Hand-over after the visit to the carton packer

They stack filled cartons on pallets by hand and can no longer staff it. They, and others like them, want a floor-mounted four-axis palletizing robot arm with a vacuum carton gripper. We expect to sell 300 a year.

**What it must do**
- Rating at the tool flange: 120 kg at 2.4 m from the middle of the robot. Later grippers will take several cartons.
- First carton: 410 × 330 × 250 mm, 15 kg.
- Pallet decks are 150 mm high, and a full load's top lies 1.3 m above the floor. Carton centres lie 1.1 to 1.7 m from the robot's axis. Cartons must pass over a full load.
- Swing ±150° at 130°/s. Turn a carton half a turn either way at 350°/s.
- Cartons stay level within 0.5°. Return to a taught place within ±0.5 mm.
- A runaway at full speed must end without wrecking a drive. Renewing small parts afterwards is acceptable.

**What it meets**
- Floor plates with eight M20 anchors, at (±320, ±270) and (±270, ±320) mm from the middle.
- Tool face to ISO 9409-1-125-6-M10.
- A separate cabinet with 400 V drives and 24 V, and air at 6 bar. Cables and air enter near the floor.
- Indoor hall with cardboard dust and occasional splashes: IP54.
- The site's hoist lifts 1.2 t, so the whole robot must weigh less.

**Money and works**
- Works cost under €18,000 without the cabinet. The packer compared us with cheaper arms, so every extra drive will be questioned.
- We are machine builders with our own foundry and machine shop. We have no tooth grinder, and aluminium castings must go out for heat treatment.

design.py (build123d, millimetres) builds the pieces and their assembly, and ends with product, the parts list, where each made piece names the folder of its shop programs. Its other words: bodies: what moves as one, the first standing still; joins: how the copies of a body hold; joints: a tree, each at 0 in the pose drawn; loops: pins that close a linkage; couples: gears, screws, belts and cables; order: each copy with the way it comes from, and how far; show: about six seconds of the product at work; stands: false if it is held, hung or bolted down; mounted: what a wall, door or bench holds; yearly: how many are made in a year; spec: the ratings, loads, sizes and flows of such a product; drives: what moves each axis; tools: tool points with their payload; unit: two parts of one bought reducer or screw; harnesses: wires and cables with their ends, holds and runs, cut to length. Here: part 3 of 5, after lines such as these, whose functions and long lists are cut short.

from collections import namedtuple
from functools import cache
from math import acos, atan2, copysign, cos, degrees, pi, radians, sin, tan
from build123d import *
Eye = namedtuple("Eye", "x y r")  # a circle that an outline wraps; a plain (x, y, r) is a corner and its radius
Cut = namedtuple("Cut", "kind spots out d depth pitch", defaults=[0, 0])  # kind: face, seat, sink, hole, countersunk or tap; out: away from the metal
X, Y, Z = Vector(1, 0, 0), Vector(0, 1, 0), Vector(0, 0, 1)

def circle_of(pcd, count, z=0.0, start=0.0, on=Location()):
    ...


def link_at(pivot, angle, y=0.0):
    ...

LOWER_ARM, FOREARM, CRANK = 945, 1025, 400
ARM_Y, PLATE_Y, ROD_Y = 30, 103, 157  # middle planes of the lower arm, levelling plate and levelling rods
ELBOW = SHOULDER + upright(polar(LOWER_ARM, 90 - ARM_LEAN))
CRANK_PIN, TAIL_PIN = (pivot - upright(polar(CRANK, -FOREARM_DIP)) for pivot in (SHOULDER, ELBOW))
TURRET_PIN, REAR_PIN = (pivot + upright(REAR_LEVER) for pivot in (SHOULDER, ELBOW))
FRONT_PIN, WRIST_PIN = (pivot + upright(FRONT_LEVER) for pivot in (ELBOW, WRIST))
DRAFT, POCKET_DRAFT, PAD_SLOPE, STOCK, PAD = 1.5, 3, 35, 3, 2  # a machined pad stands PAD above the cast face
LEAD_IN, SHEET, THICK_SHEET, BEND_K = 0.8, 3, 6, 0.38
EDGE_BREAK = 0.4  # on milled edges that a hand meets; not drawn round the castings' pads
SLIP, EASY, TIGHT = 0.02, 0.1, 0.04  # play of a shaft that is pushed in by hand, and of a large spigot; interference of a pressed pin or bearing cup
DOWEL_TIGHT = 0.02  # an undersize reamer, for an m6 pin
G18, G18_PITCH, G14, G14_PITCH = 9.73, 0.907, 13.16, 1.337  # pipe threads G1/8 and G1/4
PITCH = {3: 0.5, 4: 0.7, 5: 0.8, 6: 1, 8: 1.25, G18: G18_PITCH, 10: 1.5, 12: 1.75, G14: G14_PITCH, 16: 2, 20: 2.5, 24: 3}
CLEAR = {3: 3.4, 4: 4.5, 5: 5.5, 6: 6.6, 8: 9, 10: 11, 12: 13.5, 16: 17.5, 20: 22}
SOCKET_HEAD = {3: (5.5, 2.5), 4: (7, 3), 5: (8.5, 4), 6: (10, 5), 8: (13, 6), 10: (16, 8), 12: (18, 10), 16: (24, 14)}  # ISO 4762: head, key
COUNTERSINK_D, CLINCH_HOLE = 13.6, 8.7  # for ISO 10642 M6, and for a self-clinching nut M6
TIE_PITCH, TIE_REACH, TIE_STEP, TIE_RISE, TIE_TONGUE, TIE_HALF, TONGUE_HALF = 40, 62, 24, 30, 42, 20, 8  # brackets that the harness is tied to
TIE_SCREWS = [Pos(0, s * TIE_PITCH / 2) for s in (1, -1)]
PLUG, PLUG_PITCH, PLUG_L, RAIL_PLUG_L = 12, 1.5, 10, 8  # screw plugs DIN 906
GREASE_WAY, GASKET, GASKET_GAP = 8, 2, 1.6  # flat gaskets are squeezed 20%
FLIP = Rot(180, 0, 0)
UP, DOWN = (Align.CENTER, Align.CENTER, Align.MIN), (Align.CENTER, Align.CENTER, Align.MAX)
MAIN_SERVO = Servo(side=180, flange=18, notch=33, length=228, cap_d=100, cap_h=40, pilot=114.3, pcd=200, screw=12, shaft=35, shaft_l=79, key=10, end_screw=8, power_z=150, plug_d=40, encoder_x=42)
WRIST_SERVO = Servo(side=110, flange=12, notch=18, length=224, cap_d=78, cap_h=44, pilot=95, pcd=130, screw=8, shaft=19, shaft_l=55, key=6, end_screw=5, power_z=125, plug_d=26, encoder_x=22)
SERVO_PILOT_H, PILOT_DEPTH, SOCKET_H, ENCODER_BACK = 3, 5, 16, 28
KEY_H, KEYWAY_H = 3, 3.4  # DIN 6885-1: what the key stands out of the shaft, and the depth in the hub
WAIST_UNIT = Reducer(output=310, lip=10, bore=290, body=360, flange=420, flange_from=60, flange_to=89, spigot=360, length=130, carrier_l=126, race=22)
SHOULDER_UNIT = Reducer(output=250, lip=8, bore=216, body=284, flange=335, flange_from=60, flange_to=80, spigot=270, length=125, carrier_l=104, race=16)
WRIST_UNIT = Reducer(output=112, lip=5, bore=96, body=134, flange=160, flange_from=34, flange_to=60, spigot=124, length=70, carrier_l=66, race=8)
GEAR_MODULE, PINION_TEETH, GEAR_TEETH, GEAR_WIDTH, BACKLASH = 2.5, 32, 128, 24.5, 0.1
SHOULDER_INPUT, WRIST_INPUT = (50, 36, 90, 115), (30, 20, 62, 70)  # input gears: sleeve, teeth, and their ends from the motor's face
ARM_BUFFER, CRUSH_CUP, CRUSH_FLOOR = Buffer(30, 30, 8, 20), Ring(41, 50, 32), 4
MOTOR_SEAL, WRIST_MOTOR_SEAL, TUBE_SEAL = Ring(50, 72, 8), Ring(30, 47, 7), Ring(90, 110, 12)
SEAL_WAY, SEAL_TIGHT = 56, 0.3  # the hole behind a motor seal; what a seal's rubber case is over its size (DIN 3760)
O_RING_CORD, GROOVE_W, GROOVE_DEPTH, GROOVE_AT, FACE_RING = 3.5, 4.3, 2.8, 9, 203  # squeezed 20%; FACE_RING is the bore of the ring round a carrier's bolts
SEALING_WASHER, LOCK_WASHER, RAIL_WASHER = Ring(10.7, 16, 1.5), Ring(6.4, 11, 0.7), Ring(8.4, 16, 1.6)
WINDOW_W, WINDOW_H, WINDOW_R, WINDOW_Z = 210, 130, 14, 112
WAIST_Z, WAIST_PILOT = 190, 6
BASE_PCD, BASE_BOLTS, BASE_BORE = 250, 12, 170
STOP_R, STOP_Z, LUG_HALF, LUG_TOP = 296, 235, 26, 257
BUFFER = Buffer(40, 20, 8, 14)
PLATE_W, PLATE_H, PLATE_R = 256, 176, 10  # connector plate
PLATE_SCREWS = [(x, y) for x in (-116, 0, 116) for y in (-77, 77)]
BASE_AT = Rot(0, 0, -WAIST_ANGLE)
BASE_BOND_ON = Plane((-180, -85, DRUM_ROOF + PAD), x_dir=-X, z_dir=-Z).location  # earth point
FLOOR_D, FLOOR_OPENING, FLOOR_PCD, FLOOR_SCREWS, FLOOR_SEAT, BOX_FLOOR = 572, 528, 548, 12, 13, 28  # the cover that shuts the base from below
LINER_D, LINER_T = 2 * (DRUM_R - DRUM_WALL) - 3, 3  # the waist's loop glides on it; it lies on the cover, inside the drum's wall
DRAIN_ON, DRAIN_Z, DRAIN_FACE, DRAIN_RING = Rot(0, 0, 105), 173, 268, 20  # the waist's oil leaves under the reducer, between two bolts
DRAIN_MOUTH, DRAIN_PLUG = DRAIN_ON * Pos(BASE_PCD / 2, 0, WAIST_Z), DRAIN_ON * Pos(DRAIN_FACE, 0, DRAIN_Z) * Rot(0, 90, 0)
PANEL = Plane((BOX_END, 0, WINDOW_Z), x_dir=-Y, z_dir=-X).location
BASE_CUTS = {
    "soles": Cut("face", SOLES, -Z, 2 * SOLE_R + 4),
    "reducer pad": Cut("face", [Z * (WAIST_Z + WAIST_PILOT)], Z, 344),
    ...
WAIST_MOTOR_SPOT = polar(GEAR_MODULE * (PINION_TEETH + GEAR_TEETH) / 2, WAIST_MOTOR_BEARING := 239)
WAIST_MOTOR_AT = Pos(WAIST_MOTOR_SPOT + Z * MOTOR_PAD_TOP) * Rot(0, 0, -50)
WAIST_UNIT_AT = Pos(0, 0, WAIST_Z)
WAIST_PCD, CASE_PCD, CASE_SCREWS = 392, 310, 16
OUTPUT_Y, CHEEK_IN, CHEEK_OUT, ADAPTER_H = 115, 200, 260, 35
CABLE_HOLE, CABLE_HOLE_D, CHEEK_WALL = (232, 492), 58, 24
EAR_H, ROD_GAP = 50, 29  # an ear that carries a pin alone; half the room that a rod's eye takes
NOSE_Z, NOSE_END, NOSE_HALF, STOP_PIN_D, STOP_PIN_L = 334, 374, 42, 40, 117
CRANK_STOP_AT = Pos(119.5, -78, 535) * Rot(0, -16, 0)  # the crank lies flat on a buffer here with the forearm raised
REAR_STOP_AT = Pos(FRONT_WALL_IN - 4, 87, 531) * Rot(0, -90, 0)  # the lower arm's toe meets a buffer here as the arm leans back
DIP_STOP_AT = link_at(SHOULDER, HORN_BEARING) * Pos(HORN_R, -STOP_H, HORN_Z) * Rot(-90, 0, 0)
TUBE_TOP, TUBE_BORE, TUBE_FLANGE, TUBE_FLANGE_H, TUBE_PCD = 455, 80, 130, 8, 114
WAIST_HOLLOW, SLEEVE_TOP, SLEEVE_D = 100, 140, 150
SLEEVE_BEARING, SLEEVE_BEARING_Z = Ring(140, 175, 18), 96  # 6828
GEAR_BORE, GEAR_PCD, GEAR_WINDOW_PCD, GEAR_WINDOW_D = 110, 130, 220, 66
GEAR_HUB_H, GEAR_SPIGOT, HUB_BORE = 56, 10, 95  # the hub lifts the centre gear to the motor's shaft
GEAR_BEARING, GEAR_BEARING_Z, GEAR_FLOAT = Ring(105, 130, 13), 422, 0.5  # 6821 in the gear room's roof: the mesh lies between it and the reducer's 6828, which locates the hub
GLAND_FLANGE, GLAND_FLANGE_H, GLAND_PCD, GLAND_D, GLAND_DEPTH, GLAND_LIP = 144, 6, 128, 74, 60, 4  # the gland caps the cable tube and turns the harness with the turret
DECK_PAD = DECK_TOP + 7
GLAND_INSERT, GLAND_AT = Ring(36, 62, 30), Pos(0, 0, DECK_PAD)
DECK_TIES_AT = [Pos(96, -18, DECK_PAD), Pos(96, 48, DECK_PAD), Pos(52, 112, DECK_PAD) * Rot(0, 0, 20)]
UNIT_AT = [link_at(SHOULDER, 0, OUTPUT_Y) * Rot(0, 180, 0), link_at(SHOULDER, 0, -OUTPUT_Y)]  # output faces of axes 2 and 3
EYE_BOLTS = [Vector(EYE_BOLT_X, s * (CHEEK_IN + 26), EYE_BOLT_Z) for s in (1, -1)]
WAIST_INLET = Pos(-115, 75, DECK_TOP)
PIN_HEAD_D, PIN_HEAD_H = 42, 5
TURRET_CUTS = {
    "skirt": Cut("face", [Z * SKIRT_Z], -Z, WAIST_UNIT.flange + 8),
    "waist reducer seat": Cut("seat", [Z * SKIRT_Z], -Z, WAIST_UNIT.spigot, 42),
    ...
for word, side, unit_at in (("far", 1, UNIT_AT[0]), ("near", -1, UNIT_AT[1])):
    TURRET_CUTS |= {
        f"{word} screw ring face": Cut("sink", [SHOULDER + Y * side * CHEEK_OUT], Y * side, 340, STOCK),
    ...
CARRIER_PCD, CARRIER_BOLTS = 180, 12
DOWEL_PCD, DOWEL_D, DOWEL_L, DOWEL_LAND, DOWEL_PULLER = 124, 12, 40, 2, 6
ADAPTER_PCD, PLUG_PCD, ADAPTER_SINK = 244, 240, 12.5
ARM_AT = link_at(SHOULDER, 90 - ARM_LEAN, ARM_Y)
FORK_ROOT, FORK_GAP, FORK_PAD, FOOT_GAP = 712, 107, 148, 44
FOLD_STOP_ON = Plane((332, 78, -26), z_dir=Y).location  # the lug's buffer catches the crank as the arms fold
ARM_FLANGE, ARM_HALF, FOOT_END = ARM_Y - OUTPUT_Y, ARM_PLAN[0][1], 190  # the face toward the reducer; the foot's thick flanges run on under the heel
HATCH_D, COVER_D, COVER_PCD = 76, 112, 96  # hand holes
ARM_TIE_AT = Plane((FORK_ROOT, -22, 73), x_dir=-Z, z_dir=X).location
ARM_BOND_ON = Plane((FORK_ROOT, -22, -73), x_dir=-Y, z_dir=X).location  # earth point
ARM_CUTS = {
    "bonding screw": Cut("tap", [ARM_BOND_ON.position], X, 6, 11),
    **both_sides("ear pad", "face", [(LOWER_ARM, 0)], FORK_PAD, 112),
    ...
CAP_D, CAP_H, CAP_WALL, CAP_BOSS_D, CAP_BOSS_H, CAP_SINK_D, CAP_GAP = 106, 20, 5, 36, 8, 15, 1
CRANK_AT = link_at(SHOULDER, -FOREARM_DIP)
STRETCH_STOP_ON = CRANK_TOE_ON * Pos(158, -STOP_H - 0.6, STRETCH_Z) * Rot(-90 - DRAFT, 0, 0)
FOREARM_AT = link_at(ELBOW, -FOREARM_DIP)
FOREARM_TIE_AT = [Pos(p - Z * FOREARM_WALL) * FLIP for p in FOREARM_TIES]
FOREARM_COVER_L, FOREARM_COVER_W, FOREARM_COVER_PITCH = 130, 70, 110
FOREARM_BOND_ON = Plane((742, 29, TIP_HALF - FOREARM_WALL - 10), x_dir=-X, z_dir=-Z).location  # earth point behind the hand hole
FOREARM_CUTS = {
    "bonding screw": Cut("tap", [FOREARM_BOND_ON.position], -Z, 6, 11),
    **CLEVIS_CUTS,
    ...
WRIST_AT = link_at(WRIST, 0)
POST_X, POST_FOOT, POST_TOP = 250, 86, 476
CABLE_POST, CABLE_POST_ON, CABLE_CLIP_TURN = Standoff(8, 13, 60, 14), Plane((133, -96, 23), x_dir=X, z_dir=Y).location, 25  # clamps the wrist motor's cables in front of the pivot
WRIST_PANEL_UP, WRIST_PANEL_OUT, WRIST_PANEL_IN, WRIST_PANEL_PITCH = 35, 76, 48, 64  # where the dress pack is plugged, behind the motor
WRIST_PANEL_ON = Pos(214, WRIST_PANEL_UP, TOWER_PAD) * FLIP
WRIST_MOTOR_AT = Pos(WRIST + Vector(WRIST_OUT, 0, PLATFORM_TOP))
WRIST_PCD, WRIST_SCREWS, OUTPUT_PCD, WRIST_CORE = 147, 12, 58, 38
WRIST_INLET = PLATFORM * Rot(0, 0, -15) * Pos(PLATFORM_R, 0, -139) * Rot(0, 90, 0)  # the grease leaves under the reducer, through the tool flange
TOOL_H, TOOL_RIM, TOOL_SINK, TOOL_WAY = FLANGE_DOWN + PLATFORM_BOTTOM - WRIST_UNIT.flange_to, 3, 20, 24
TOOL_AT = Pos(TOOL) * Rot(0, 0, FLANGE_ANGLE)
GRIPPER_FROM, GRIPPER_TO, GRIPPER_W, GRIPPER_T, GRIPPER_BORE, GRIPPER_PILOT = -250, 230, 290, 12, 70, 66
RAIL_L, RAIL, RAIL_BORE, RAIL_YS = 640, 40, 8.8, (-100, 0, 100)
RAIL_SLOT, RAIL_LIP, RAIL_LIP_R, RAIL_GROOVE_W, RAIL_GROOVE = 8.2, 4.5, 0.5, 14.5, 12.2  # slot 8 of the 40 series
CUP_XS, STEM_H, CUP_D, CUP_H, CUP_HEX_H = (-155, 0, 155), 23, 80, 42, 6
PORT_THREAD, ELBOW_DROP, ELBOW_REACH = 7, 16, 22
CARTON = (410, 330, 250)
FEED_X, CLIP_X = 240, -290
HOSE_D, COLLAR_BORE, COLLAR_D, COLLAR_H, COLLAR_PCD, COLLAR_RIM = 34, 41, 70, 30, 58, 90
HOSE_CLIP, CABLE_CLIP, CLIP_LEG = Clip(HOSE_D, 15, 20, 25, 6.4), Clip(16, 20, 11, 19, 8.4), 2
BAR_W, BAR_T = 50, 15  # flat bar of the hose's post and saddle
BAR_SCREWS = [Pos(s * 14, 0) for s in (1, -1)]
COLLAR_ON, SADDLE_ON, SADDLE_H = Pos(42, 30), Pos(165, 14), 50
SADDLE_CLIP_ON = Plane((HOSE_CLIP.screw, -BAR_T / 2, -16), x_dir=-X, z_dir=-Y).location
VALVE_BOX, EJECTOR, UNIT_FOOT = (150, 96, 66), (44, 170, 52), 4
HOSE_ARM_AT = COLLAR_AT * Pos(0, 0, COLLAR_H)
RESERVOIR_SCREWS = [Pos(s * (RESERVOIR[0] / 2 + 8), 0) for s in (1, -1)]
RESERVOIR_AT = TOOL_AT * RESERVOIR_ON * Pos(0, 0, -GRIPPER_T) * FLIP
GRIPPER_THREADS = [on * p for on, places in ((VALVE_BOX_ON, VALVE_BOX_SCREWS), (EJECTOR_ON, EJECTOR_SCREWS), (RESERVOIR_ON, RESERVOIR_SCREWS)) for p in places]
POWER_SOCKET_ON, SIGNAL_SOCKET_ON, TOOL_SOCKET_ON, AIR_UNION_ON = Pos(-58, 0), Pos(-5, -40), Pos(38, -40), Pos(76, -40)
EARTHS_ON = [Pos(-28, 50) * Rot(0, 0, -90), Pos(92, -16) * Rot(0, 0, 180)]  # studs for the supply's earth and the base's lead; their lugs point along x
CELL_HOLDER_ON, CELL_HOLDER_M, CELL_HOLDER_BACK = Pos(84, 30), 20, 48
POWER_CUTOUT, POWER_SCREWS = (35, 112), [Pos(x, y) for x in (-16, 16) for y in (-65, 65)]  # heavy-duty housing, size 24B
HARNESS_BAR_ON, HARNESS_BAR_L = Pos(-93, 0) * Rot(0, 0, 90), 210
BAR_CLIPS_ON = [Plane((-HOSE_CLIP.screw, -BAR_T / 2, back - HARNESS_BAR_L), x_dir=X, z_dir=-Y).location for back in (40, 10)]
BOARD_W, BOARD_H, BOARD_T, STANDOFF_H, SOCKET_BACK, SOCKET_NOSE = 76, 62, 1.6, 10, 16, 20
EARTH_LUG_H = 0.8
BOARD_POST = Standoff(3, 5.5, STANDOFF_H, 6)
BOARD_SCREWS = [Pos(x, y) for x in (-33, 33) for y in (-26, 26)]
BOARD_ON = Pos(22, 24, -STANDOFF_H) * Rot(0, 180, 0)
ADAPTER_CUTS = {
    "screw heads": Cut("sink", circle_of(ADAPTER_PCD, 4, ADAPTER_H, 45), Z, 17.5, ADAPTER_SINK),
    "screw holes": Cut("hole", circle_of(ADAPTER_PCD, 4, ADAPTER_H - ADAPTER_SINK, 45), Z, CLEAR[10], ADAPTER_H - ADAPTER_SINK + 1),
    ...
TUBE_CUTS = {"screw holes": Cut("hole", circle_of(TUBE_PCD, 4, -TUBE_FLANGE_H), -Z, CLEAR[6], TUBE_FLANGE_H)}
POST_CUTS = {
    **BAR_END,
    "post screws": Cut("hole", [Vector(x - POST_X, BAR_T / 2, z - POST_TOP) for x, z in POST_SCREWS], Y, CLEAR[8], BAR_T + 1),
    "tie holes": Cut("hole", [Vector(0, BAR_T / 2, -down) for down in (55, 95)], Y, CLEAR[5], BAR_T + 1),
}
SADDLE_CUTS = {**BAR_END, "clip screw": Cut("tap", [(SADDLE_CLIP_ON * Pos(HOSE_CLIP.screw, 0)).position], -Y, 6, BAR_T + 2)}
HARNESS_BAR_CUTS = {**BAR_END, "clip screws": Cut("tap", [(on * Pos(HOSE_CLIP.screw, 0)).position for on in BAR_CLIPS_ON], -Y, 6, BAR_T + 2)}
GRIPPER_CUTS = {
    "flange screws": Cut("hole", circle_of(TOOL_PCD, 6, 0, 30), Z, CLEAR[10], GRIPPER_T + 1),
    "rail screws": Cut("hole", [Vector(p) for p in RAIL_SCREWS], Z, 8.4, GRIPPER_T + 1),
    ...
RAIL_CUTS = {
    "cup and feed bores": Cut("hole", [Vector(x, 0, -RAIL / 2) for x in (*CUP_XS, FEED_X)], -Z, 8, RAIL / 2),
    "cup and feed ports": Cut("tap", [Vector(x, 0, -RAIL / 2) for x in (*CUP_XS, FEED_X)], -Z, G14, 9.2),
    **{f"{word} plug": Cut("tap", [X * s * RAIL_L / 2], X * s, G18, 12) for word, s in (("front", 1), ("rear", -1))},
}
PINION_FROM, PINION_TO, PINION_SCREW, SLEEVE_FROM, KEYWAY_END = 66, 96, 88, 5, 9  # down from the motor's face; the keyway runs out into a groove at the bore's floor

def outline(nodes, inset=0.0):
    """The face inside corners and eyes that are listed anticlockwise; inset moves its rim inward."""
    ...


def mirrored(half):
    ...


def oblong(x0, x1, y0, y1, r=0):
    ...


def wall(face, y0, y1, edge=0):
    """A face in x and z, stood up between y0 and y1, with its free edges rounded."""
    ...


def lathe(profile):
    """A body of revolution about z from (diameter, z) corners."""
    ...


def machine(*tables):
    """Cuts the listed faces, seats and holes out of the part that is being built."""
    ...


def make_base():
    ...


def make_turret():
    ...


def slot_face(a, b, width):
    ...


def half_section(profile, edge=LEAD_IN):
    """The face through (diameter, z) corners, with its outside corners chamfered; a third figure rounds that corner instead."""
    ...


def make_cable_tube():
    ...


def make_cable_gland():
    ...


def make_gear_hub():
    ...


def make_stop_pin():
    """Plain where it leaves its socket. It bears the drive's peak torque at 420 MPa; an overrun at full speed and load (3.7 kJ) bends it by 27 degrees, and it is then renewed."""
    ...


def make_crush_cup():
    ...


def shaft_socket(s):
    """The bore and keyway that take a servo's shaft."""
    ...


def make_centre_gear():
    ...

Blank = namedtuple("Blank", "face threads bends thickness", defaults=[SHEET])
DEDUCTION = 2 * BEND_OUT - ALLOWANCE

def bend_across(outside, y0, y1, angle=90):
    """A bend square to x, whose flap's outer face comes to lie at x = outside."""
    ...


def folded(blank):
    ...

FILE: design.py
def connector_plate_blank():
    with BuildSketch() as plate:
        RectangleRounded(PLATE_W, PLATE_H, PLATE_R)
        with Locations(*PLATE_SCREWS, *(HARNESS_BAR_ON * p for p in BAR_SCREWS)):
            Circle(CLEAR[6] / 2, mode=Mode.SUBTRACT)
        with Locations(POWER_SOCKET_ON):
            RectangleRounded(*POWER_CUTOUT, 3, mode=Mode.SUBTRACT)
        for place, thread in ((SIGNAL_SOCKET_ON, 25), (TOOL_SOCKET_ON, 16), (AIR_UNION_ON, 16), (CELL_HOLDER_ON, CELL_HOLDER_M)):
            with Locations(place):
                Circle(thread / 2 + 0.25, mode=Mode.SUBTRACT)
    standoffs = [tuple((BOARD_ON * p).position)[:2] for p in BOARD_SCREWS]
    return Blank(plate.face(), [([(POWER_SOCKET_ON * p).position for p in POWER_SCREWS], 4), (standoffs, 3), ([on.position for on in EARTHS_ON], 6)], [], THICK_SHEET)


def arm_cover_blank():
    with BuildSketch() as cover:
        Circle(COVER_D / 2)
        with PolarLocations(COVER_PCD / 2, 4, 45):
            Circle(CLEAR[6] / 2, mode=Mode.SUBTRACT)
    return Blank(cover.face(), [], [])


def forearm_cover_blank():
    with BuildSketch() as cover:
        SlotOverall(FOREARM_COVER_L, FOREARM_COVER_W)
        with PolarLocations(FOREARM_COVER_PITCH / 2, 2):
            Circle(CLEAR[6] / 2, mode=Mode.SUBTRACT)
    return Blank(cover.face(), [], [])


def tie_tongue(length):
    """A foot for two screws, a broad leg, and a narrow tongue whose wider end keeps the cable tie on."""
    neck = length - TIE_TONGUE + 15
    return outline(mirrored([(-10, 30, 4), (10, 30, 4), (10, TIE_HALF, 2), (neck, TIE_HALF, 2), (neck, TONGUE_HALF, 2), (length - 8, TONGUE_HALF, 1.5), (length - 8, 12, 2), (length, 12, 2)]))


def tie_angle_blank():
    with BuildSketch() as bracket:
        add(tie_tongue(TIE_REACH + TIE_TONGUE - DEDUCTION))
        with Locations(*TIE_SCREWS):
            Circle(CLEAR[6] / 2, mode=Mode.SUBTRACT)
    return Blank(bracket.face(), [], [bend_across(TIE_REACH, -TIE_HALF, TIE_HALF)])


def tie_bridge_blank():
    return tie_step_blank(CLEAR[6])


def tie_step_blank(hole=CLINCH_HOLE):
    second = TIE_STEP + TIE_RISE - DEDUCTION
    bends = [bend_across(TIE_STEP, -TIE_HALF, TIE_HALF), bend_across(second, -TIE_HALF, TIE_HALF, -90)]
    with BuildSketch() as bracket:
        add(tie_tongue(second + TIE_TONGUE - DEDUCTION))
        with Locations(*TIE_SCREWS):
            Circle(hole / 2, mode=Mode.SUBTRACT)
    return Blank(bracket.face(), [], bends)


def wrist_panel_blank():
    sockets, half = WRIST_PANEL_OUT + WRIST_PANEL_IN - DEDUCTION, WRIST_PANEL_PITCH / 2 + 16
    with BuildSketch() as panel:
        add(oblong(-12, sockets + 16, -half, half, 6))
        with Locations(*TIE_SCREWS):
            Circle(CLEAR[6] / 2, mode=Mode.SUBTRACT)
        with Locations((sockets, 0)), GridLocations(0, WRIST_PANEL_PITCH, 1, 2):
            Circle(8.25, mode=Mode.SUBTRACT)
    return Blank(panel.face(), [], [bend_across(WRIST_PANEL_OUT, -half, half, -90)])


def plate_gasket_blank():
    with BuildSketch() as gasket:
        RectangleRounded(PLATE_W, PLATE_H, PLATE_R)
        RectangleRounded(WINDOW_W, WINDOW_H, WINDOW_R, mode=Mode.SUBTRACT)
        with Locations(*PLATE_SCREWS):
            Circle(CLEAR[6] / 2, mode=Mode.SUBTRACT)
    return Blank(gasket.face(), [], [], GASKET)


def floor_cover_blank():
    with BuildSketch() as cover:
        Circle(FLOOR_D / 2)
        with PolarLocations(FLOOR_PCD / 2, FLOOR_SCREWS, 15):
            Circle(CLEAR[6] / 2, mode=Mode.SUBTRACT)
    return Blank(cover.face(), [], [])


def floor_gasket_blank():
    cover = floor_cover_blank().face
    with BuildSketch() as gasket:
        add(cover)
        Circle(FLOOR_OPENING / 2, mode=Mode.SUBTRACT)
    return Blank(gasket.face(), [], [], GASKET)


def make_plate_gasket():
    return folded(plate_gasket_blank())


def make_floor_cover():
    return folded(floor_cover_blank())


def make_floor_liner():
    with BuildPart() as liner:
        Cylinder(LINER_D / 2, LINER_T, align=UP)
    return liner.part


def make_floor_gasket():
    return folded(floor_gasket_blank())


def make_wrist_panel():
    return folded(wrist_panel_blank())


def make_connector_plate():
    return folded(connector_plate_blank())


def make_arm_cover():
    return folded(arm_cover_blank())


def make_forearm_cover():
    return folded(forearm_cover_blank())


def make_tie_angle():
    return folded(tie_angle_blank())


def make_tie_step():
    return folded(tie_step_blank())


def make_tie_bridge():
    return folded(tie_bridge_blank())


# ---- Hose support
def flat_bar(length, cuts):
    with BuildPart() as bar:
        Box(BAR_W, BAR_T, length, align=DOWN)
        machine(cuts)
    return bar.part


def make_hose_post():
    return flat_bar(POST_TOP - POST_FOOT, POST_CUTS)


def make_hose_saddle():
    return flat_bar(SADDLE_H, SADDLE_CUTS)


def make_harness_bar():
    return flat_bar(HARNESS_BAR_L, HARNESS_BAR_CUTS)


def strap_blank(rim, collar, bar):
    """A plate that is clamped under a collar and screwed to the end of a bar."""
    with BuildSketch() as strap:
        add(outline(rim))
        with Locations(collar):
            Circle(COLLAR_BORE / 2, mode=Mode.SUBTRACT)
            with PolarLocations(COLLAR_PCD / 2, 2):
                Circle(CLEAR[6] / 2, mode=Mode.SUBTRACT)
        with Locations(*(bar * p for p in BAR_SCREWS)):
            Circle(CLEAR[6] / 2, mode=Mode.SUBTRACT)
    return Blank(strap.face(), [], [], THICK_SHEET)


def bar_eyes(bar):
    return [Eye(*tuple((bar * p).position)[:2], BAR_T / 2 + 1) for p in BAR_SCREWS[::-1]]


def hose_shelf_blank():
    return strap_blank([*bar_eyes(Location()), Eye(COLLAR_ON.position.X, COLLAR_ON.position.Y, COLLAR_D / 2 + 2)], COLLAR_ON, Location())


def hose_arm_blank():
    return strap_blank([Eye(0, 0, COLLAR_RIM / 2), *bar_eyes(SADDLE_ON)[1:]], Location(), SADDLE_ON)


def make_hose_shelf():
    return folded(hose_shelf_blank())


def make_hose_arm():
    return folded(hose_arm_blank())


# ---- Gripper and board
def gripper_plate_face():
    with BuildSketch() as plate:
        add(oblong(GRIPPER_FROM, GRIPPER_TO, -GRIPPER_W / 2, GRIPPER_W / 2, 10))
        Circle(GRIPPER_PILOT / 2, mode=Mode.SUBTRACT)
    return plate.face()


def make_gripper_plate():
    with BuildPart() as plate:
        extrude(gripper_plate_face(), GRIPPER_T, dir=-Z)
        chamfer([e for side in plate.faces().filter_by(Axis.Z) for e in side.outer_wire().edges()], EDGE_BREAK)
        machine(GRIPPER_CUTS)
    return plate.part


def rail_section():
    """A 40 series profile with three slots; its core is the vacuum gallery, and its closed side takes the cups."""
    lip, floor = RAIL / 2 - RAIL_LIP, RAIL / 2 - RAIL_GROOVE
    groove = outline(mirrored([(floor, 4.2, 0.5), (floor + 3, RAIL_GROOVE_W / 2, 0.5), (lip, RAIL_GROOVE_W / 2, 0.4), (lip, RAIL_SLOT / 2, 0.4), (RAIL, RAIL_SLOT / 2, 0)]))
    with BuildSketch() as section:
        RectangleRounded(RAIL, RAIL, 3)
        Circle(RAIL_BORE / 2, mode=Mode.SUBTRACT)
        with PolarLocations(0, 3, 0, 270):
            add(groove, mode=Mode.SUBTRACT)
        fillet([v for v in section.vertices() if abs(Vector(v).length - Vector(RAIL, RAIL_SLOT).length / 2) < 0.01], RAIL_LIP_R)
        with GridLocations(27, 27, 2, 2):
            RectangleRounded(7, 7, 1.5, mode=Mode.SUBTRACT)
    return section.face()


def make_vacuum_rail():
    with BuildPart() as rail:
        extrude(Plane.YZ * rail_section(), RAIL_L / 2, both=True)
        machine(RAIL_CUTS)
    return rail.part


def make_encoder_board():
    with BuildPart() as board:
        with BuildSketch():
            Rectangle(BOARD_W, BOARD_H)
            with Locations(*BOARD_SCREWS):
                Circle(1.6, mode=Mode.SUBTRACT)
        extrude(amount=BOARD_T)
    return board.part


# ---- Bought drives. A servo stands on its mounting face, shaft down; a reducer stands on its output face
def servo_sockets(s):
    face = -s.side / 2 - SOCKET_H
    return {"power": Cut("tap", [Vector(0, face, s.power_z)], -Y, s.plug_d - 8, 10, 1), "encoder": Cut("tap", [Vector(s.encoder_x, face, s.length - ENCODER_BACK)], -Y, 12, 10, 1)}


def servo_shaft_end(s):
    return {"end screw": Cut("tap", [-Z * s.shaft_l], -Z, s.end_screw, 20)}


def servo_case(s):
    half, room = s.side / 2, s.side - 1.4 * s.notch
    with BuildPart() as case:
        with BuildSketch():
            Rectangle(s.side, s.side)
            Circle(s.pcd / 2 + s.screw + 1, mode=Mode.INTERSECT)
            with PolarLocations(s.pcd / 2, 4, 45):
                Circle(CLEAR[s.screw] / 2, mode=Mode.SUBTRACT)
        extrude(amount=s.flange)
        with BuildSketch(Plane.XY.offset(s.flange)) as frame:
            Rectangle(s.side, s.side - 2 * s.notch)
            Rectangle(s.side - 2 * s.notch, s.side)
            fillet(frame.vertices(), 5)
        extrude(amount=s.length - s.flange)
        chamfer(case.faces().sort_by(Axis.Z)[-1].edges(), 3)
        with Locations((0, 0, s.length)):
            Cylinder(s.cap_d / 2, s.cap_h, align=UP)
        fillet(case.faces().sort_by(Axis.Z)[-1].edges(), 6)
        rib = wall(outline([(s.cap_d / 2 - 2, s.length, 0), (half - 9, s.length, 0), (half - 9, s.length + 3, 0), (s.cap_d / 2 - 2, s.length + s.cap_h / 2, 0)]), -2.5, 2.5)
        with PolarLocations(0, 16, 11.25):
            add(rib)
        Cylinder((s.pilot - SLIP) / 2, SERVO_PILOT_H, align=DOWN)
        with BuildSketch(Plane.XZ.offset(half)):
            with Locations((0, s.power_z)):
                RectangleRounded(s.plug_d + 8, s.plug_d + 8, 4)
            with Locations((s.encoder_x, s.length - ENCODER_BACK)):
                RectangleRounded(24, 24, 3)
        extrude(amount=SOCKET_H)
        machine(servo_sockets(s))
        neck = s.shaft + 0.2
        add(lathe([(0, -SERVO_PILOT_H), (neck, -SERVO_PILOT_H), (neck, 26), (room, 26), (room, s.length - 14), (neck, s.length - 14), (neck, s.length), (s.cap_d - 8, s.length), (s.cap_d - 8, s.length + s.cap_h - 6), (0, s.length + s.cap_h - 6)]), mode=Mode.SUBTRACT)
    return case.part


def tube(bore, od, z0, z1):
    with BuildPart() as ring:
        with BuildSketch(Plane.XY.offset(z0)):
            Circle(od / 2)
            Circle(bore / 2, mode=Mode.SUBTRACT)
        extrude(amount=z1 - z0)
    return ring.part


def washer(ring):
    return tube(ring.bore, ring.od, 0, ring.width)


def ring_groove(seat, z):
    """What an O-ring's groove takes out of a spigot that enters this seat."""
    return tube(seat - 2 * GROOVE_DEPTH, seat + 1, z - GROOVE_W / 2, z + GROOVE_W / 2)


def groove_level(r):
    return r.flange_to + min(GROOVE_AT, (r.length - r.flange_to) / 2)


def servo_stator(s):
    return tube(0.45 * s.side + 1.5, s.side - 1.4 * s.notch, 34, s.length - 66)


def servo_brake(s):
    return tube(s.shaft + 0.4, s.side - 1.4 * s.notch, s.length - 56, s.length - 14)


def servo_encoder(s):
    return tube(10.4, s.cap_d - 24, s.length, s.length + 26)


def servo_rotor(s):
    with BuildPart() as rotor:
        add(lathe([(0, -s.shaft_l), (s.shaft - 2, -s.shaft_l), (s.shaft, 1 - s.shaft_l), (s.shaft, 42), (0.45 * s.side, 42), (0.45 * s.side, s.length - 74), (s.shaft, s.length - 74), (s.shaft, s.length - 1), (10, s.length - 1), (10, s.length + 22), (0, s.length + 22)]))
        with BuildSketch(Plane.YZ):
            with Locations((0, -s.shaft_l / 2)):
                SlotOverall(s.shaft_l - 24, s.key - SLIP, rotation=90)
        extrude(amount=s.shaft / 2 + KEY_H)
        machine(servo_shaft_end(s))
    return rotor.part


def race_levels(r):
    return r.lip + 4, r.carrier_l - r.race - 4


def reducer_bearing(r):
    """One of the two angular-contact main bearings."""
    return tube(r.bore - 4, r.bore + 2 * r.race - 4, 0, r.race)


def reducer_case(r, cuts):
    with BuildPart() as case:
        spigot = r.spigot - EASY
        add(lathe([(r.bore, r.lip + 0.5), (r.body, r.lip + 0.5), (r.body, r.flange_from), (r.flange - 2, r.flange_from), (r.flange, r.flange_from + 1), (r.flange, r.flange_to), (spigot, r.flange_to), (spigot, r.length - 1), (spigot - 2, r.length), (r.bore, r.length)]))
        add([Pos(0, 0, z) * reducer_bearing(r) for z in race_levels(r)], mode=Mode.SUBTRACT)
        add(ring_groove(r.spigot, groove_level(r)), mode=Mode.SUBTRACT)
        machine(cuts)
    return case.part


def reducer_carrier(r, cuts):
    with BuildPart() as carrier:
        output, hub = r.output - EASY, r.bore - 4.1
        add(lathe([(0, 0), (output - 2, 0), (output, 1), (output, r.lip), (hub, r.lip), (hub, r.carrier_l - 3.9), (r.bore - 1, r.carrier_l - 3.9), (r.bore - 1, r.carrier_l), (0, r.carrier_l)]))
        if r is SHOULDER_UNIT:
            add(tube(FACE_RING, FACE_RING + 2 * GROOVE_W, 0, GROOVE_DEPTH), mode=Mode.SUBTRACT)
        machine(cuts)
    return carrier.part


WAIST_CASE_CUTS = {"case screws": Cut("hole", circle_of(WAIST_PCD, CASE_SCREWS, WAIST_UNIT.flange_to), Z, CLEAR[12], 29)}
WAIST_CARRIER_CUTS = {
    "hollow": Cut("hole", [Vector()], -Z, WAIST_HOLLOW, WAIST_UNIT.carrier_l),
    "sleeve": Cut("hole", [Z * WAIST_UNIT.carrier_l], Z, SLEEVE_D + 0.1, 40),
    "sleeve bearing": Cut("hole", [Z * (SLEEVE_BEARING_Z + SLEEVE_BEARING.width)], Z, SLEEVE_BEARING.od, SLEEVE_BEARING.width),
    "base bolts": Cut("tap", circle_of(BASE_PCD, BASE_BOLTS), -Z, 16, 32),
    "tube screws": Cut("tap", circle_of(TUBE_PCD, 4), -Z, 6, 15),
    "oil way": Cut("hole", [DRAIN_MOUTH.position - Z * WAIST_Z], -Z, GREASE_WAY, WAIST_UNIT.carrier_l),
}
SLEEVE_CUTS = {"gear screws": Cut("tap", circle_of(GEAR_PCD, 6, SLEEVE_TOP), Z, 8, 21)}
SHOULDER_CASE_CUTS = {
    "case screws": Cut("tap", circle_of(CASE_PCD, CASE_SCREWS, SHOULDER_UNIT.flange_to, 180 / CASE_SCREWS), Z, 12, 22),
    "adapter screws": Cut("tap", circle_of(ADAPTER_PCD, 4, SHOULDER_UNIT.length, 45), Z, 10, 19),
}
SHOULDER_CARRIER_CUTS = {
    "bolts": Cut("hole", circle_of(CARRIER_PCD, CARRIER_BOLTS, 0, 15), -Z, CLEAR[16], SHOULDER_UNIT.carrier_l),
    "dowel": Cut("hole", circle_of(DOWEL_PCD, 1), -Z, DOWEL_D - DOWEL_TIGHT, SHOULDER_UNIT.carrier_l),
    "dowel way": Cut("sink", circle_of(DOWEL_PCD, 1, SHOULDER_UNIT.carrier_l), Z, DOWEL_D + 1, SHOULDER_UNIT.carrier_l - DOWEL_L / 2),
    "input sleeve": Cut("sink", [Z * SHOULDER_UNIT.carrier_l], Z, SHOULDER_INPUT[0] + 2, 36),
    "input teeth": Cut("hole", [Z * SHOULDER_UNIT.carrier_l], Z, SHOULDER_INPUT[1] + 1, 70),
}
WRIST_CASE_CUTS = {"case screws": Cut("hole", circle_of(WRIST_PCD, WRIST_SCREWS, WRIST_UNIT.flange_to), Z, CLEAR[6], 26)}
WRIST_CARRIER_CUTS = {
    "flange screws": Cut("tap", circle_of(OUTPUT_PCD, 6), -Z, 10, 18),
    "grease outlet": Cut("tap", [Vector()], -Z, PLUG, 18, PLUG_PITCH),
    "input sleeve": Cut("sink", [Z * WRIST_UNIT.carrier_l], Z, WRIST_INPUT[0] + 2, 34),
    "input teeth": Cut("hole", [Z * WRIST_UNIT.carrier_l], Z, WRIST_INPUT[1] + 1, 48),
}


def make_waist_input_sleeve():
    with BuildPart() as sleeve:
        add(tube(WAIST_HOLLOW - 2, SLEEVE_D, WAIST_UNIT.carrier_l - 39.9, SLEEVE_TOP))
        add(tube(WAIST_HOLLOW - 2, GEAR_BORE - SLIP, SLEEVE_TOP, SLEEVE_TOP + GEAR_SPIGOT))
        add(tube(SLEEVE_BEARING.bore - 0.1, SLEEVE_BEARING.od, SLEEVE_BEARING_Z - 0.1, SLEEVE_BEARING_Z + SLEEVE_BEARING.width + 0.1), mode=Mode.SUBTRACT)
        machine(SLEEVE_CUTS)
    return sleeve.part


def input_gear(s, sleeve, teeth, sleeve_end, end):
    with BuildPart() as gear:
        revolve(half_section([(CLEAR[s.end_screw], -end), (teeth, -end), (teeth, -sleeve_end), (sleeve, -sleeve_end), (sleeve, -SLEEVE_FROM), (CLEAR[s.end_screw], -SLEEVE_FROM)], 0.3), Axis.Z)
        add(shaft_socket(s), mode=Mode.SUBTRACT)
    return gear.part


# ---- Standard parts
def bearing_cup(b):
    """The outer ring of a taper roller bearing, its back on z = 0."""
    step = b.od - b.bore
    with BuildPart() as cup:
        add(lathe([(b.od - 0.4 * step, 0), (b.od - 2, 0), (b.od, 1), (b.od, 0.76 * b.width), (b.od - 0.16 * step, 0.76 * b.width)]))
    return cup.part


def bearing_cone(b):
    """The inner ring with its set of rollers."""
    step, w = b.od - b.bore, b.width
    rollers = [(b.od - (0.4 - 0.24 * share / 0.76) * step - 0.12, share * w) for share in (0.1, 0.74)]
    with BuildPart() as cone:
        add(lathe([(b.bore, 0), (b.bore + 0.22 * step, 0), (b.bore + 0.22 * step, 0.16 * w), *rollers, (b.bore + 0.46 * step, 0.84 * w), (b.bore + 0.46 * step, w), (b.bore + 2, w), (b.bore, w - 1)]))
    return cone.part


def ball_race(b, inner):
    """The inner ring of a deep-groove bearing with its set of balls, or its outer ring."""
    middle, ball = (b.bore + b.od) / 2, 0.28 * (b.od - b.bore)
    with BuildPart() as ring:
        add(tube(b.bore, middle - ball / 2, 0, b.width) if inner else tube(middle + ball / 2, b.od, 0, b.width))
        chamfer(ring.edges().filter_by(GeomType.CIRCLE), 0.6)
        with Locations((0, 0, b.width / 2)):
            Torus(middle / 2, ball / 2 - 0.03 * inner, mode=Mode.ADD if inner else Mode.SUBTRACT)
    return ring.part

def lip_seal(s):
    """A rotary shaft seal, its air side on z = 0."""
    step, w = s.od + SEAL_TIGHT - s.bore, s.width
    shape = [(0.22, 0), (0.93, 0), (1, 0.1), (1, 0.9), (0.93, 1), (0.72, 1), (0.72, 0.28), (0.36, 0.28), (0.36, 0.95), (0.2, 0.95), (0, 0.72)]
    with BuildPart() as seal:
        add(lathe([(s.bore + a * step, b * w) for a, b in shape]))
    return seal.part


def locknut(n):
    with BuildPart() as nut:
        add(lathe([(n.bore, 0), (n.od - 6, 0), (n.od, 1.7), (n.od, n.width), (n.bore, n.width)]))
        with PolarLocations(n.od / 2, 4):
            Box(5, n.od // 9, n.width, align=UP, mode=Mode.SUBTRACT)
    return nut.part


def hexagon(flats, z0, z1):
    return Solid.extrude(Face(Wire.make_polygon(circle_of(flats / cos(pi / 6), 6, z0))), Z * (z1 - z0))


@cache
def cap_screw(d, length):
    head, key = SOCKET_HEAD[d]
    with BuildPart() as screw:
        add(lathe([(0, -length), (d - 1, -length), (d, 0.5 - length), (d, 0), (head, 0), (head, 0.9 * d), (head - 0.2 * d, d), (0, d)]))
        add(hexagon(key, 0.45 * d, d), mode=Mode.SUBTRACT)
    return screw.part


def countersunk_screw(length):
    with BuildPart() as screw:
        add(lathe([(0, -length), (5, -length), (6, 0.5 - length), (6, -3.72), (13.44, 0), (0, 0)]))
        add(hexagon(4, -2.5, 0), mode=Mode.SUBTRACT)
    return screw.part


def hex_nut(d, flats, height, collar=0):
    with BuildPart() as nut:
        add(hexagon(flats, 0, height))
        if collar:
            Cylinder(0.45 * flats, height + collar, align=UP)
        Hole(d / 2)
    return nut.part


def make_tie_step_nut():
    with BuildPart() as nut:
        Cylinder(5.5, 4, align=UP)
        Cylinder(CLINCH_HOLE / 2, 0.9, align=DOWN)
        Hole(3)
    return nut.part


def dowel(d, length):
    with BuildPart() as pin:
        Cylinder(d / 2, length, align=UP)
        chamfer(pin.edges().filter_by(GeomType.CIRCLE), 1)
    return pin.part


def diamond_pin():
    """Stands on its nose, whose two lands lie on y; the round shank has a puller's thread."""
    nose, shoulder = DOWEL_D - SLIP, DOWEL_L / 2
    tip = (nose**2 - DOWEL_LAND**2) ** 0.5 / 2 + DOWEL_LAND / 2 / tan(radians(30))
    with BuildPart() as pin:
        revolve(half_section([(0, 0), (nose, 0), (nose, shoulder), (DOWEL_D, shoulder + 1), (DOWEL_D, DOWEL_L), (0, DOWEL_L)], 1), Axis.Z)
        with BuildSketch():
            Circle(DOWEL_D)
            Polygon((0, -tip), (tip * tan(radians(30)), 0), (0, tip), (-tip * tan(radians(30)), 0), align=None, mode=Mode.SUBTRACT)
        extrude(amount=shoulder, mode=Mode.SUBTRACT)
        with Locations((0, 0, DOWEL_L)):
            Hole(DOWEL_PULLER / 2, 2 * DOWEL_PULLER)
    return pin.part


def screw_plug(d, length):
    with BuildPart() as plug:
        Cylinder(d / 2, length, align=DOWN)
        chamfer(plug.edges().filter_by(GeomType.CIRCLE), 0.8)
        add(hexagon(round(d / 2), -length / 2, 0), mode=Mode.SUBTRACT)
    return plug.part


def o_ring(middle):
    with BuildPart() as ring:
        Torus(middle / 2, O_RING_CORD / 2)
    return ring.part


def make_cheek_grommet():
    bore, tight, lip = CABLE_HOLE_D - 10, CABLE_HOLE_D + 0.6, CABLE_HOLE_D + 8
    with BuildPart() as grommet:
        revolve(half_section([(bore, -3, 2), (lip, -3), (lip, 0), (tight, 0), (tight, CHEEK_WALL), (bore, CHEEK_WALL, 2)]), Axis.Z)
    return grommet.part


def stop_buffer(b):
    with BuildPart() as buffer:
        Cylinder(b.d / 2, b.height, align=UP)
        fillet(buffer.edges().sort_by(Axis.Z)[-1], 4)
        Cylinder(b.stud / 2, b.stud_l, align=DOWN)
    return buffer.part


def make_eye_bolt():
    with BuildPart() as bolt:
        add(lathe([(0, -30), (17, -30), (20, -28.5), (20, 0), (40, 0), (40, 6), (9, 14), (0, 14)]))
        with Locations(Location((0, 0, 36.5), (90, 0, 0))):
            Torus(28, 8)
    return bolt.part


def motor_plug(d, length, elbow=0):
    """A screwed plug that stands on its socket; with an elbow, the cable leaves toward +x."""
    with BuildPart() as plug:
        add(lathe([(0, -8), (d - 8, -8), (d - 8, 0), (d + 2, 0), (d + 2, 10), (d - 2, 12), (d - 2, length - 3), (d - 8, length), (0, length)]))
        if elbow:
            add(Pos(0, 0, length - d / 2) * Rot(0, 90, 0) * lathe([(0, 0), (0.7 * d, 0), (0.7 * d, elbow - 10), (0.8 * d, elbow - 10), (0.8 * d, elbow - 2), (0.6 * d, elbow), (0, elbow)]))
    return plug.part


def make_power_socket():
    with BuildPart() as socket:
        with BuildSketch():
            RectangleRounded(43, 140, 4)
            with Locations(*POWER_SCREWS):
                Circle(CLEAR[4] / 2, mode=Mode.SUBTRACT)
        extrude(amount=4)
        with BuildSketch():
            RectangleRounded(43, 120, 5)
            RectangleRounded(*POWER_CUTOUT, 3, mode=Mode.SUBTRACT)
        extrude(amount=28)
        with BuildSketch():
            RectangleRounded(POWER_CUTOUT[0] - 3, POWER_CUTOUT[1] - 6, 3)
        extrude(amount=SOCKET_BACK, both=True)
    return socket.part


def bulkhead(thread, flats, nose, bore=0):
    """A round socket or air union, its collar on the plate's face."""
    with BuildPart() as socket:
        add(hexagon(flats, 0, 5))
        Cylinder(nose / 2, SOCKET_NOSE, align=UP)
        Cylinder(thread / 2, SOCKET_BACK, align=DOWN)
        with Locations((0, 0, SOCKET_NOSE)):
            Hole((bore or nose - 4) / 2, None if bore else 10)
    return socket.part


def make_cell_holder():
    """Its cap, with a coin slot, unscrews from outside."""
    with BuildPart() as holder:
        Cylinder(13, 4, align=UP)
        Cylinder(11, 14, align=UP)
        Cylinder(CELL_HOLDER_M / 2, SOCKET_BACK, align=DOWN)
        Cylinder(9, CELL_HOLDER_BACK, align=DOWN)
        with Locations((0, 0, 14)):
            Box(16, 2, 5, mode=Mode.SUBTRACT)
    return holder.part


def standoff(s):
    pitch = PITCH[s.thread]
    with BuildPart() as post:
        Cylinder(0.59 * s.flats, s.length, align=UP)
        chamfer(post.edges().filter_by(GeomType.CIRCLE), 0.08 * s.flats)  # turned ends, which cut the hexagon's corners
        with BuildSketch():
            RegularPolygon(s.flats / 2, 6, major_radius=False, rotation=30)
        extrude(amount=s.length, mode=Mode.INTERSECT)
        with Locations((0, 0, s.length)):
            Cylinder(s.thread / 2, s.stud, align=DOWN, mode=Mode.SUBTRACT)
        Cylinder(s.thread / 2 - 0.65 * pitch, 1.5 * pitch, align=DOWN)  # undercut
        with Locations((0, 0, -1.5 * pitch)):
            Cylinder(s.thread / 2, s.stud - 1.5 * pitch, align=DOWN)
        chamfer(post.edges().group_by(Axis.Z)[0], 0.6 * pitch)
    return post.part


def p_clip(c):
    with BuildPart() as clip:
        with BuildSketch(Plane.XZ):
            Rectangle(c.screw + 8, CLIP_LEG, align=Align.MIN)
            with Locations((0, c.up)):
                Circle(c.up - 0.1)
                Circle(c.bore / 2, mode=Mode.SUBTRACT)
        extrude(amount=c.band / 2, both=True)
        with Locations((c.screw, 0)):
            Hole(c.hole / 2)
    return clip.part


def slot_nut(thread):
    with BuildPart() as nut:
        with BuildSketch(Plane.YZ):
            Polygon((-6.75, 0), (-6.75, -4), (-4.35, -6.4), (4.35, -6.4), (6.75, -4), (6.75, 0), (3.9, 0), (3.9, 1.2), (-3.9, 1.2), (-3.9, 0), align=None)
        extrude(amount=11, both=True)
        Hole(thread / 2)
    return nut.part


def make_cup_fitting():
    with BuildPart() as fitting:
        Cylinder(G14 / 2, PORT_THREAD, align=UP)
        add(hexagon(17, -CUP_HEX_H, 0))
        Cylinder(8, STEM_H, align=DOWN)
        Cylinder(5.5, STEM_H + 8, align=DOWN)
        Hole(3)
    return fitting.part


def make_suction_cup():
    folds = [(16.6, 0), (16.6, 8), (CUP_D - 8, 18), (CUP_D - 8, 20), (0.55 * CUP_D, 29), (CUP_D, CUP_H)]
    with BuildPart() as cup:
        add(lathe([(d, -STEM_H - z) for d, z in folds] + [(max(d - 10, 11), -STEM_H - z) for d, z in folds[::-1]]))
    return cup.part


def make_feed_elbow():
    with BuildPart() as elbow:
        Cylinder(G14 / 2, PORT_THREAD, align=UP)
        add(hexagon(17, -6, 0))
        Cylinder(7.5, ELBOW_DROP + 8, align=DOWN)
        with Locations(Location((0, 0, -ELBOW_DROP), (0, 90, 0))):
            Cylinder(7, ELBOW_REACH, align=UP)
            Cylinder(3, ELBOW_REACH, align=UP, mode=Mode.SUBTRACT)
        with Locations((0, 0, -ELBOW_DROP - 4)):
            Cylinder(3.2, 40, align=UP, mode=Mode.SUBTRACT)
    return elbow.part


def gripper_unit(size, screws, ports, edge):
    """A boxed unit with two feet, and a stub at each of its ports."""
    with BuildPart() as unit:
        Box(*size, align=UP)
        fillet(unit.edges().filter_by(Axis.Z), edge)
        fillet(unit.faces().sort_by(Axis.Z)[-1].edges(), 4)
        extrude(slot_face(*(tuple(p.position)[:2] for p in screws), 16), UNIT_FOOT)
        with Locations(*screws):
            Hole(CLEAR[6] / 2)
        for mouth, out in ports.values():
            with Locations(Plane(mouth, z_dir=out)):
                Cylinder(7, 18, align=DOWN)
    return unit.part


def make_carton():
    with BuildPart() as carton:
        Box(*CARTON, align=DOWN)
        fillet(carton.edges(), 3)
    return carton.part


# ---- Places
def along(cut, lift=0.0):
    """A place at each spot of a cut, z out of the metal."""
    return [Plane(spot + cut.out * lift, z_dir=cut.out).location for spot in cut.spots]


def facing(at, z):
    """Two places back to back, z each side of the middle, looking outward."""
    return [at * Pos(0, 0, z), at * FLIP * Pos(0, 0, z)]


def eye_at(pivot, y=0.0):
    return link_at(pivot, 0, y)


# Each rod's end: its place with z toward the pin's head, the pin, the piece that carries the pin, and the rod
EAR_HEAD = ROD_GAP + EAR_H - PIN_HEAD_H
ROD_ENDS = [
    (eye_at(CRANK_PIN), "Clevis pin-1", "crank", "Drive rod"),
    (eye_at(TAIL_PIN), "Clevis pin-2", "forearm", "Drive rod"),
    (eye_at(TURRET_PIN, ROD_Y) * FLIP, "Rod pin-1", "turret", "Lower levelling rod"),
    (eye_at(REAR_PIN, ROD_Y), "Rod pin-2", "levelling plate", "Lower levelling rod"),
    (eye_at(FRONT_PIN, ROD_Y), "Rod pin-3", "levelling plate", "Upper levelling rod"),
    (eye_at(WRIST_PIN, ROD_Y), "Rod pin-4", "wrist", "Upper levelling rod"),
]
ADAPTER_AT = [at * Pos(0, 0, SHOULDER_UNIT.length) for at in UNIT_AT]
MOTOR_AT = [WAIST_MOTOR_AT, *(at * Pos(0, 0, ADAPTER_H) for at in ADAPTER_AT)]
PINION_AT = Pos(WAIST_MOTOR_AT.position) * Rot(0, 0, WAIST_MOTOR_BEARING + 180 / PINION_TEETH)
ROTOR_AT = [PINION_AT, *MOTOR_AT[1:]]
PINION_WASHERS_AT = [PINION_AT * Pos(0, 0, -PINION_SCREW) * FLIP, *(at * Pos(0, 0, -SHOULDER_INPUT[3]) * FLIP for at in MOTOR_AT[1:])]
WRIST_WASHER_AT = WRIST_MOTOR_AT * Pos(0, 0, -WRIST_INPUT[3]) * FLIP
SLEEVE_AT = WAIST_UNIT_AT * Rot(0, 0, WAIST_MOTOR_BEARING)
WAIST_CARRIER_AT = BASE_AT * WAIST_UNIT_AT
CARRIER_AT = [ARM_AT * Pos(0, 0, ARM_FLANGE) * FLIP, CRANK_AT * Pos(0, 0, OUTPUT_Y)]
ELBOW_AT = eye_at(ELBOW)
CAPS_AT = facing(ARM_AT * Pos(LOWER_ARM, 0, 0), FORK_PAD + CAP_GAP)
CLEVIS_PINS_AT, ROD_PINS_AT = [at * Pos(0, 0, ROD_GAP) for at, *_ in ROD_ENDS[:2]], [at * Pos(0, 0, EAR_HEAD) for at, *_ in ROD_ENDS[2:]]
ARM_BUFFERS_AT = [*along(TURRET_CUTS["arm buffer studs"]), CRANK_STOP_AT, REAR_STOP_AT, ARM_AT * FOLD_STOP_ON, CRANK_AT * STRETCH_STOP_ON, DIP_STOP_AT]
TURRET_STOPS = (1, 2, 3, 4, 7)
GREASE_PLUGS_AT = [WAIST_INLET, BASE_AT * DRAIN_PLUG, *(at * p for at in ADAPTER_AT for p in along(ADAPTER_CUTS["grease ports"])), WRIST_AT * WRIST_INLET, TOOL_AT * Pos(0, 0, TOOL_H) * FLIP]
INSERT_AT = GLAND_AT * Pos(0, 0, GLAND_LIP - GLAND_DEPTH)
PANEL_AT = BASE_AT * PANEL * Pos(0, 0, GASKET_GAP)
PANEL_FACE = PANEL_AT * Pos(0, 0, THICK_SHEET)
EARTHS_AT, BONDS_AT = [PANEL_AT * on * FLIP for on in EARTHS_ON], [ARM_AT * ARM_BOND_ON, FOREARM_AT * FOREARM_BOND_ON, BASE_AT * BASE_BOND_ON]
TIE_ANGLE_AT = ARM_AT * ARM_TIE_AT
TIE_STEPS_AT = [FOREARM_AT * at for at in FOREARM_TIE_AT]
WRIST_PANEL_AT = WRIST_AT * WRIST_PANEL_ON * Pos(0, 0, SHEET)
TIE_BRIDGES_AT = [*DECK_TIES_AT, WRIST_PANEL_AT * Rot(0, 180, 0)]
TOOL_SOCKETS_AT, AIR_UNIONS_AT = (
    [PANEL_FACE * on, WRIST_PANEL_AT * Plane((WRIST_PANEL_OUT, side * WRIST_PANEL_PITCH / 2, SHEET - WRIST_PANEL_IN), z_dir=X).location] for on, side in ((TOOL_SOCKET_ON, -1), (AIR_UNION_ON, 1))
)
RAILS_AT = [TOOL_AT * Pos(0, y, -GRIPPER_T - RAIL / 2) for y in RAIL_YS]
CUPS_AT = [rail * Pos(x, 0, -RAIL / 2) for rail in RAILS_AT for x in CUP_XS]
FEEDS_AT = [rail * Pos(FEED_X, 0, -RAIL / 2) * Rot(0, 0, turn) for rail, turn in zip(RAILS_AT, (45, 35, -35))]
UNIT_FEET_AT = [*(TOOL_AT * p for p in GRIPPER_THREADS[:4]), *(RESERVOIR_AT * p for p in RESERVOIR_SCREWS)]
CLIPS_AT = [HOSE_ARM_AT * SADDLE_ON * SADDLE_CLIP_ON, *(TOOL_AT * Pos(CLIP_X, y, -GRIPPER_T) for y in RAIL_YS[1:])]
BASE_CLIPS_AT = [PANEL_AT * HARNESS_BAR_ON * on for on in BAR_CLIPS_ON]
CABLE_CLIP_AT = WRIST_AT * CABLE_POST_ON * Rot(0, 0, CABLE_CLIP_TURN) * Pos(-CABLE_CLIP.screw, 0, CABLE_POST.length)
STRAIGHT_PLUG, ANGLED_PLUG, WRIST_PLUG, ENCODER_PLUG = (MAIN_SERVO.plug_d, 82), (MAIN_SERVO.plug_d, 50, 40), (WRIST_SERVO.plug_d, 38, 30), (20, 32, 28)


def plug_at(motor, servo, socket, turn=0):
    return motor * Plane(servo_sockets(servo)[socket].spots[0], x_dir=X, z_dir=-Y).location * Rot(0, 0, turn)


POWER_PLUGS_AT = [plug_at(at, MAIN_SERVO, "power", turn) for at, turn in zip(MOTOR_AT, (-25, 0, 0))] + [plug_at(WRIST_MOTOR_AT, WRIST_SERVO, "power", -75)]
ENCODER_PLUGS_AT = [plug_at(at, MAIN_SERVO, "encoder", turn) for at, turn in zip(MOTOR_AT, (-20, -60, -60))] + [plug_at(WRIST_MOTOR_AT, WRIST_SERVO, "encoder", -170)]
SHEET_SCREWS = {
    "Tie bracket screw": [at * p * Pos(0, 0, SHEET) for at in (TIE_ANGLE_AT, *DECK_TIES_AT) for p in TIE_SCREWS],
    "Cover screw": [ARM_AT * p for p in along(ARM_CUTS["cover screws"], SHEET)] + [FOREARM_AT * p for p in along(FOREARM_CUTS["cover screws"], SHEET)],
    "Floor screw": [BASE_AT * p for p in along(BASE_CUTS["floor screws"], GASKET_GAP + SHEET)],
}


def at_each(places, piece):
    return [place * piece for place in places]


if __name__ == "__main__":
    assembly = Compound(children=[
        BASE_AT * make_base(),  # Base-1
        *at_each([BASE_AT * p for word in ("left", "right") for p in along(BASE_CUTS[f"{word} buffer stud"])], stop_buffer(BUFFER)),  # Buffer
        *at_each(ARM_BUFFERS_AT, make_crush_cup()),  # Crush cup
        *at_each([at * Pos(0, 0, CRUSH_FLOOR) for at in ARM_BUFFERS_AT], stop_buffer(ARM_BUFFER)),  # Arm buffer
        *at_each([BASE_AT * p for p in along(BASE_CUTS["carrier bolt spot faces"], -PAD)], cap_screw(16, 55)),  # Base bolt
        BASE_AT * DRAIN_MOUTH * Pos(0, 0, -GROOVE_DEPTH / 2) * o_ring(DRAIN_RING + O_RING_CORD),  # Drain O-ring-1
        BASE_AT * Pos(0, 0, FLOOR_SEAT - GASKET_GAP) * make_floor_gasket(),  # Floor gasket-1
        BASE_AT * Pos(0, 0, FLOOR_SEAT - GASKET_GAP) * make_floor_liner(),  # Floor liner-1
        BASE_AT * Pos(0, 0, FLOOR_SEAT - GASKET_GAP - SHEET) * make_floor_cover(),  # Floor cover-1
        *at_each(SHEET_SCREWS["Floor screw"], cap_screw(6, 12)),  # Floor screw
        PANEL_AT * Pos(0, 0, -GASKET) * make_plate_gasket(),  # Plate gasket-1
        PANEL_AT * make_connector_plate(),  # Connector plate-1
        *at_each([PANEL_FACE * Pos(p) for p in PLATE_SCREWS], cap_screw(6, 20)),  # Connector plate screw
        PANEL_FACE * POWER_SOCKET_ON * make_power_socket(),  # Power socket-1
        *at_each([PANEL_FACE * POWER_SOCKET_ON * p * Pos(0, 0, 4) for p in POWER_SCREWS], cap_screw(4, 10)),  # Socket screw
        PANEL_FACE * SIGNAL_SOCKET_ON * bulkhead(25, 30, 23),  # Signal socket-1
        PANEL_AT * SIGNAL_SOCKET_ON * FLIP * hex_nut(25, 30, 3.5),  # Signal socket nut-1
        PANEL_FACE * CELL_HOLDER_ON * make_cell_holder(),  # Cell holder-1
        PANEL_AT * CELL_HOLDER_ON * FLIP * hex_nut(CELL_HOLDER_M, 24, 3),  # Cell holder nut-1
        *at_each(TOOL_SOCKETS_AT, bulkhead(16, 19, 14)),  # Tool socket
        *at_each(AIR_UNIONS_AT, bulkhead(16, 19, 14, 6)),  # Air union
        *at_each([at * Pos(0, 0, -plate) * FLIP for plate, *pair in zip((THICK_SHEET, SHEET), TOOL_SOCKETS_AT, AIR_UNIONS_AT) for at in pair], hex_nut(16, 19, 2.8)),  # Bulkhead nut
        PANEL_AT * HARNESS_BAR_ON * make_harness_bar(),  # Harness bar-1
        *at_each([PANEL_FACE * HARNESS_BAR_ON * p for p in BAR_SCREWS], cap_screw(6, 16)),  # Harness bar screw
        *at_each([PANEL_FACE * on for on in EARTHS_ON], cap_screw(6, 16)),  # Earth stud
        *at_each([EARTHS_AT[0], *BONDS_AT, EARTHS_AT[1]], washer(LOCK_WASHER)),  # Earth lock washer
        *at_each([at * Pos(0, 0, LOCK_WASHER.width + EARTH_LUG_H) for at in EARTHS_AT], hex_nut(6, 10, 5.2)),  # Earth nut
        *at_each([at * Pos(0, 0, LOCK_WASHER.width + EARTH_LUG_H) for at in BONDS_AT], cap_screw(6, 10)),  # Bonding screw
        *at_each([PANEL_AT * BOARD_ON * p * Pos(0, 0, -STANDOFF_H) for p in BOARD_SCREWS], standoff(BOARD_POST)),  # Standoff
        PANEL_AT * BOARD_ON * make_encoder_board(),  # Encoder board-1
        *at_each([PANEL_AT * BOARD_ON * p * Pos(0, 0, BOARD_T) for p in BOARD_SCREWS], cap_screw(3, 6)),  # Board screw
        *at_each(TIE_STEPS_AT, make_tie_step()),  # Tie step
        *at_each([at * p * Pos(0, 0, SHEET) for at in TIE_STEPS_AT for p in TIE_SCREWS], make_tie_step_nut()),  # Tie step nut
        *at_each(TIE_BRIDGES_AT, make_tie_bridge()),  # Tie bridge
        *at_each([FOREARM_AT * p for p in along(FOREARM_CUTS["tie bracket screws"], -0.08)], countersunk_screw(16)),  # Forearm tie screw
        TIE_ANGLE_AT * make_tie_angle(),  # Tie angle-1
        *at_each(SHEET_SCREWS["Tie bracket screw"], cap_screw(6, 12)),  # Tie bracket screw

        WAIST_UNIT_AT * reducer_case(WAIST_UNIT, WAIST_CASE_CUTS),  # Waist reducer case-1
        WAIST_CARRIER_AT * reducer_carrier(WAIST_UNIT, WAIST_CARRIER_CUTS),  # Waist reducer carrier-1
        *at_each([WAIST_UNIT_AT * Pos(0, 0, z) for z in race_levels(WAIST_UNIT)], reducer_bearing(WAIST_UNIT)),  # Waist main bearing
        WAIST_UNIT_AT * Pos(0, 0, SLEEVE_BEARING_Z) * washer(SLEEVE_BEARING),  # Waist input bearing-1
        SLEEVE_AT * make_waist_input_sleeve(),  # Waist input sleeve-1
        SLEEVE_AT * Pos(0, 0, SLEEVE_TOP) * make_gear_hub(),  # Gear hub-1
        SLEEVE_AT * Pos(0, 0, SLEEVE_TOP + GEAR_HUB_H) * make_centre_gear(),  # Centre gear-1
        *at_each([SLEEVE_AT * p for p in along(SLEEVE_CUTS["gear screws"], GEAR_HUB_H + GEAR_WIDTH)], cap_screw(8, 100)),  # Gear screw
        Pos(0, 0, GEAR_BEARING_Z) * ball_race(GEAR_BEARING, inner=True),  # Gear bearing inner ring-1
        Pos(0, 0, GEAR_BEARING_Z) * ball_race(GEAR_BEARING, inner=False),  # Gear bearing outer ring-1
        WAIST_CARRIER_AT * make_cable_tube(),  # Cable tube-1
        *at_each([WAIST_CARRIER_AT * p for p in along(TUBE_CUTS["screw holes"])], cap_screw(6, 20)),  # Tube screw
        WAIST_UNIT_AT * Pos(0, 0, GROOVE_AT) * o_ring(WAIST_HOLLOW - GROOVE_DEPTH),  # Tube O-ring-1
        WAIST_UNIT_AT * Pos(0, 0, groove_level(WAIST_UNIT)) * o_ring(WAIST_UNIT.spigot - GROOVE_DEPTH),  # Waist O-ring-1
        Location() * make_turret(),  # Turret-1
        *at_each([Plane((CABLE_HOLE[0], s * (CHEEK_OUT - CHEEK_WALL), CABLE_HOLE[1]), z_dir=Y * s).location for s in (1, -1)], make_cheek_grommet()),  # Cheek grommet
        Pos(0, 0, DECK_PAD - 1) * FLIP * lip_seal(TUBE_SEAL),  # Tube seal-1
        GLAND_AT * make_cable_gland(),  # Cable gland-1
        INSERT_AT * washer(GLAND_INSERT._replace(od=GLAND_INSERT.od + 1.5)),  # Gland insert-1
        *at_each(along(TURRET_CUTS["gland screws"], GLAND_FLANGE_H), cap_screw(6, 16)),  # Gland screw
        *at_each(along(TURRET_CUTS["waist case screws"], WAIST_UNIT.flange_to - WAIST_UNIT.flange_from), cap_screw(12, 50)),  # Waist case screw
        Pos(STOP_R, 0, NOSE_Z + PAD) * make_stop_pin(),  # Stop pin-1
        along(TURRET_CUTS["stop pin screw"])[0] * cap_screw(10, 60),  # Stop pin screw-1
        *at_each([Pos(p) * Rot(0, 0, 68) for p in EYE_BOLTS], make_eye_bolt()),  # Eye bolt
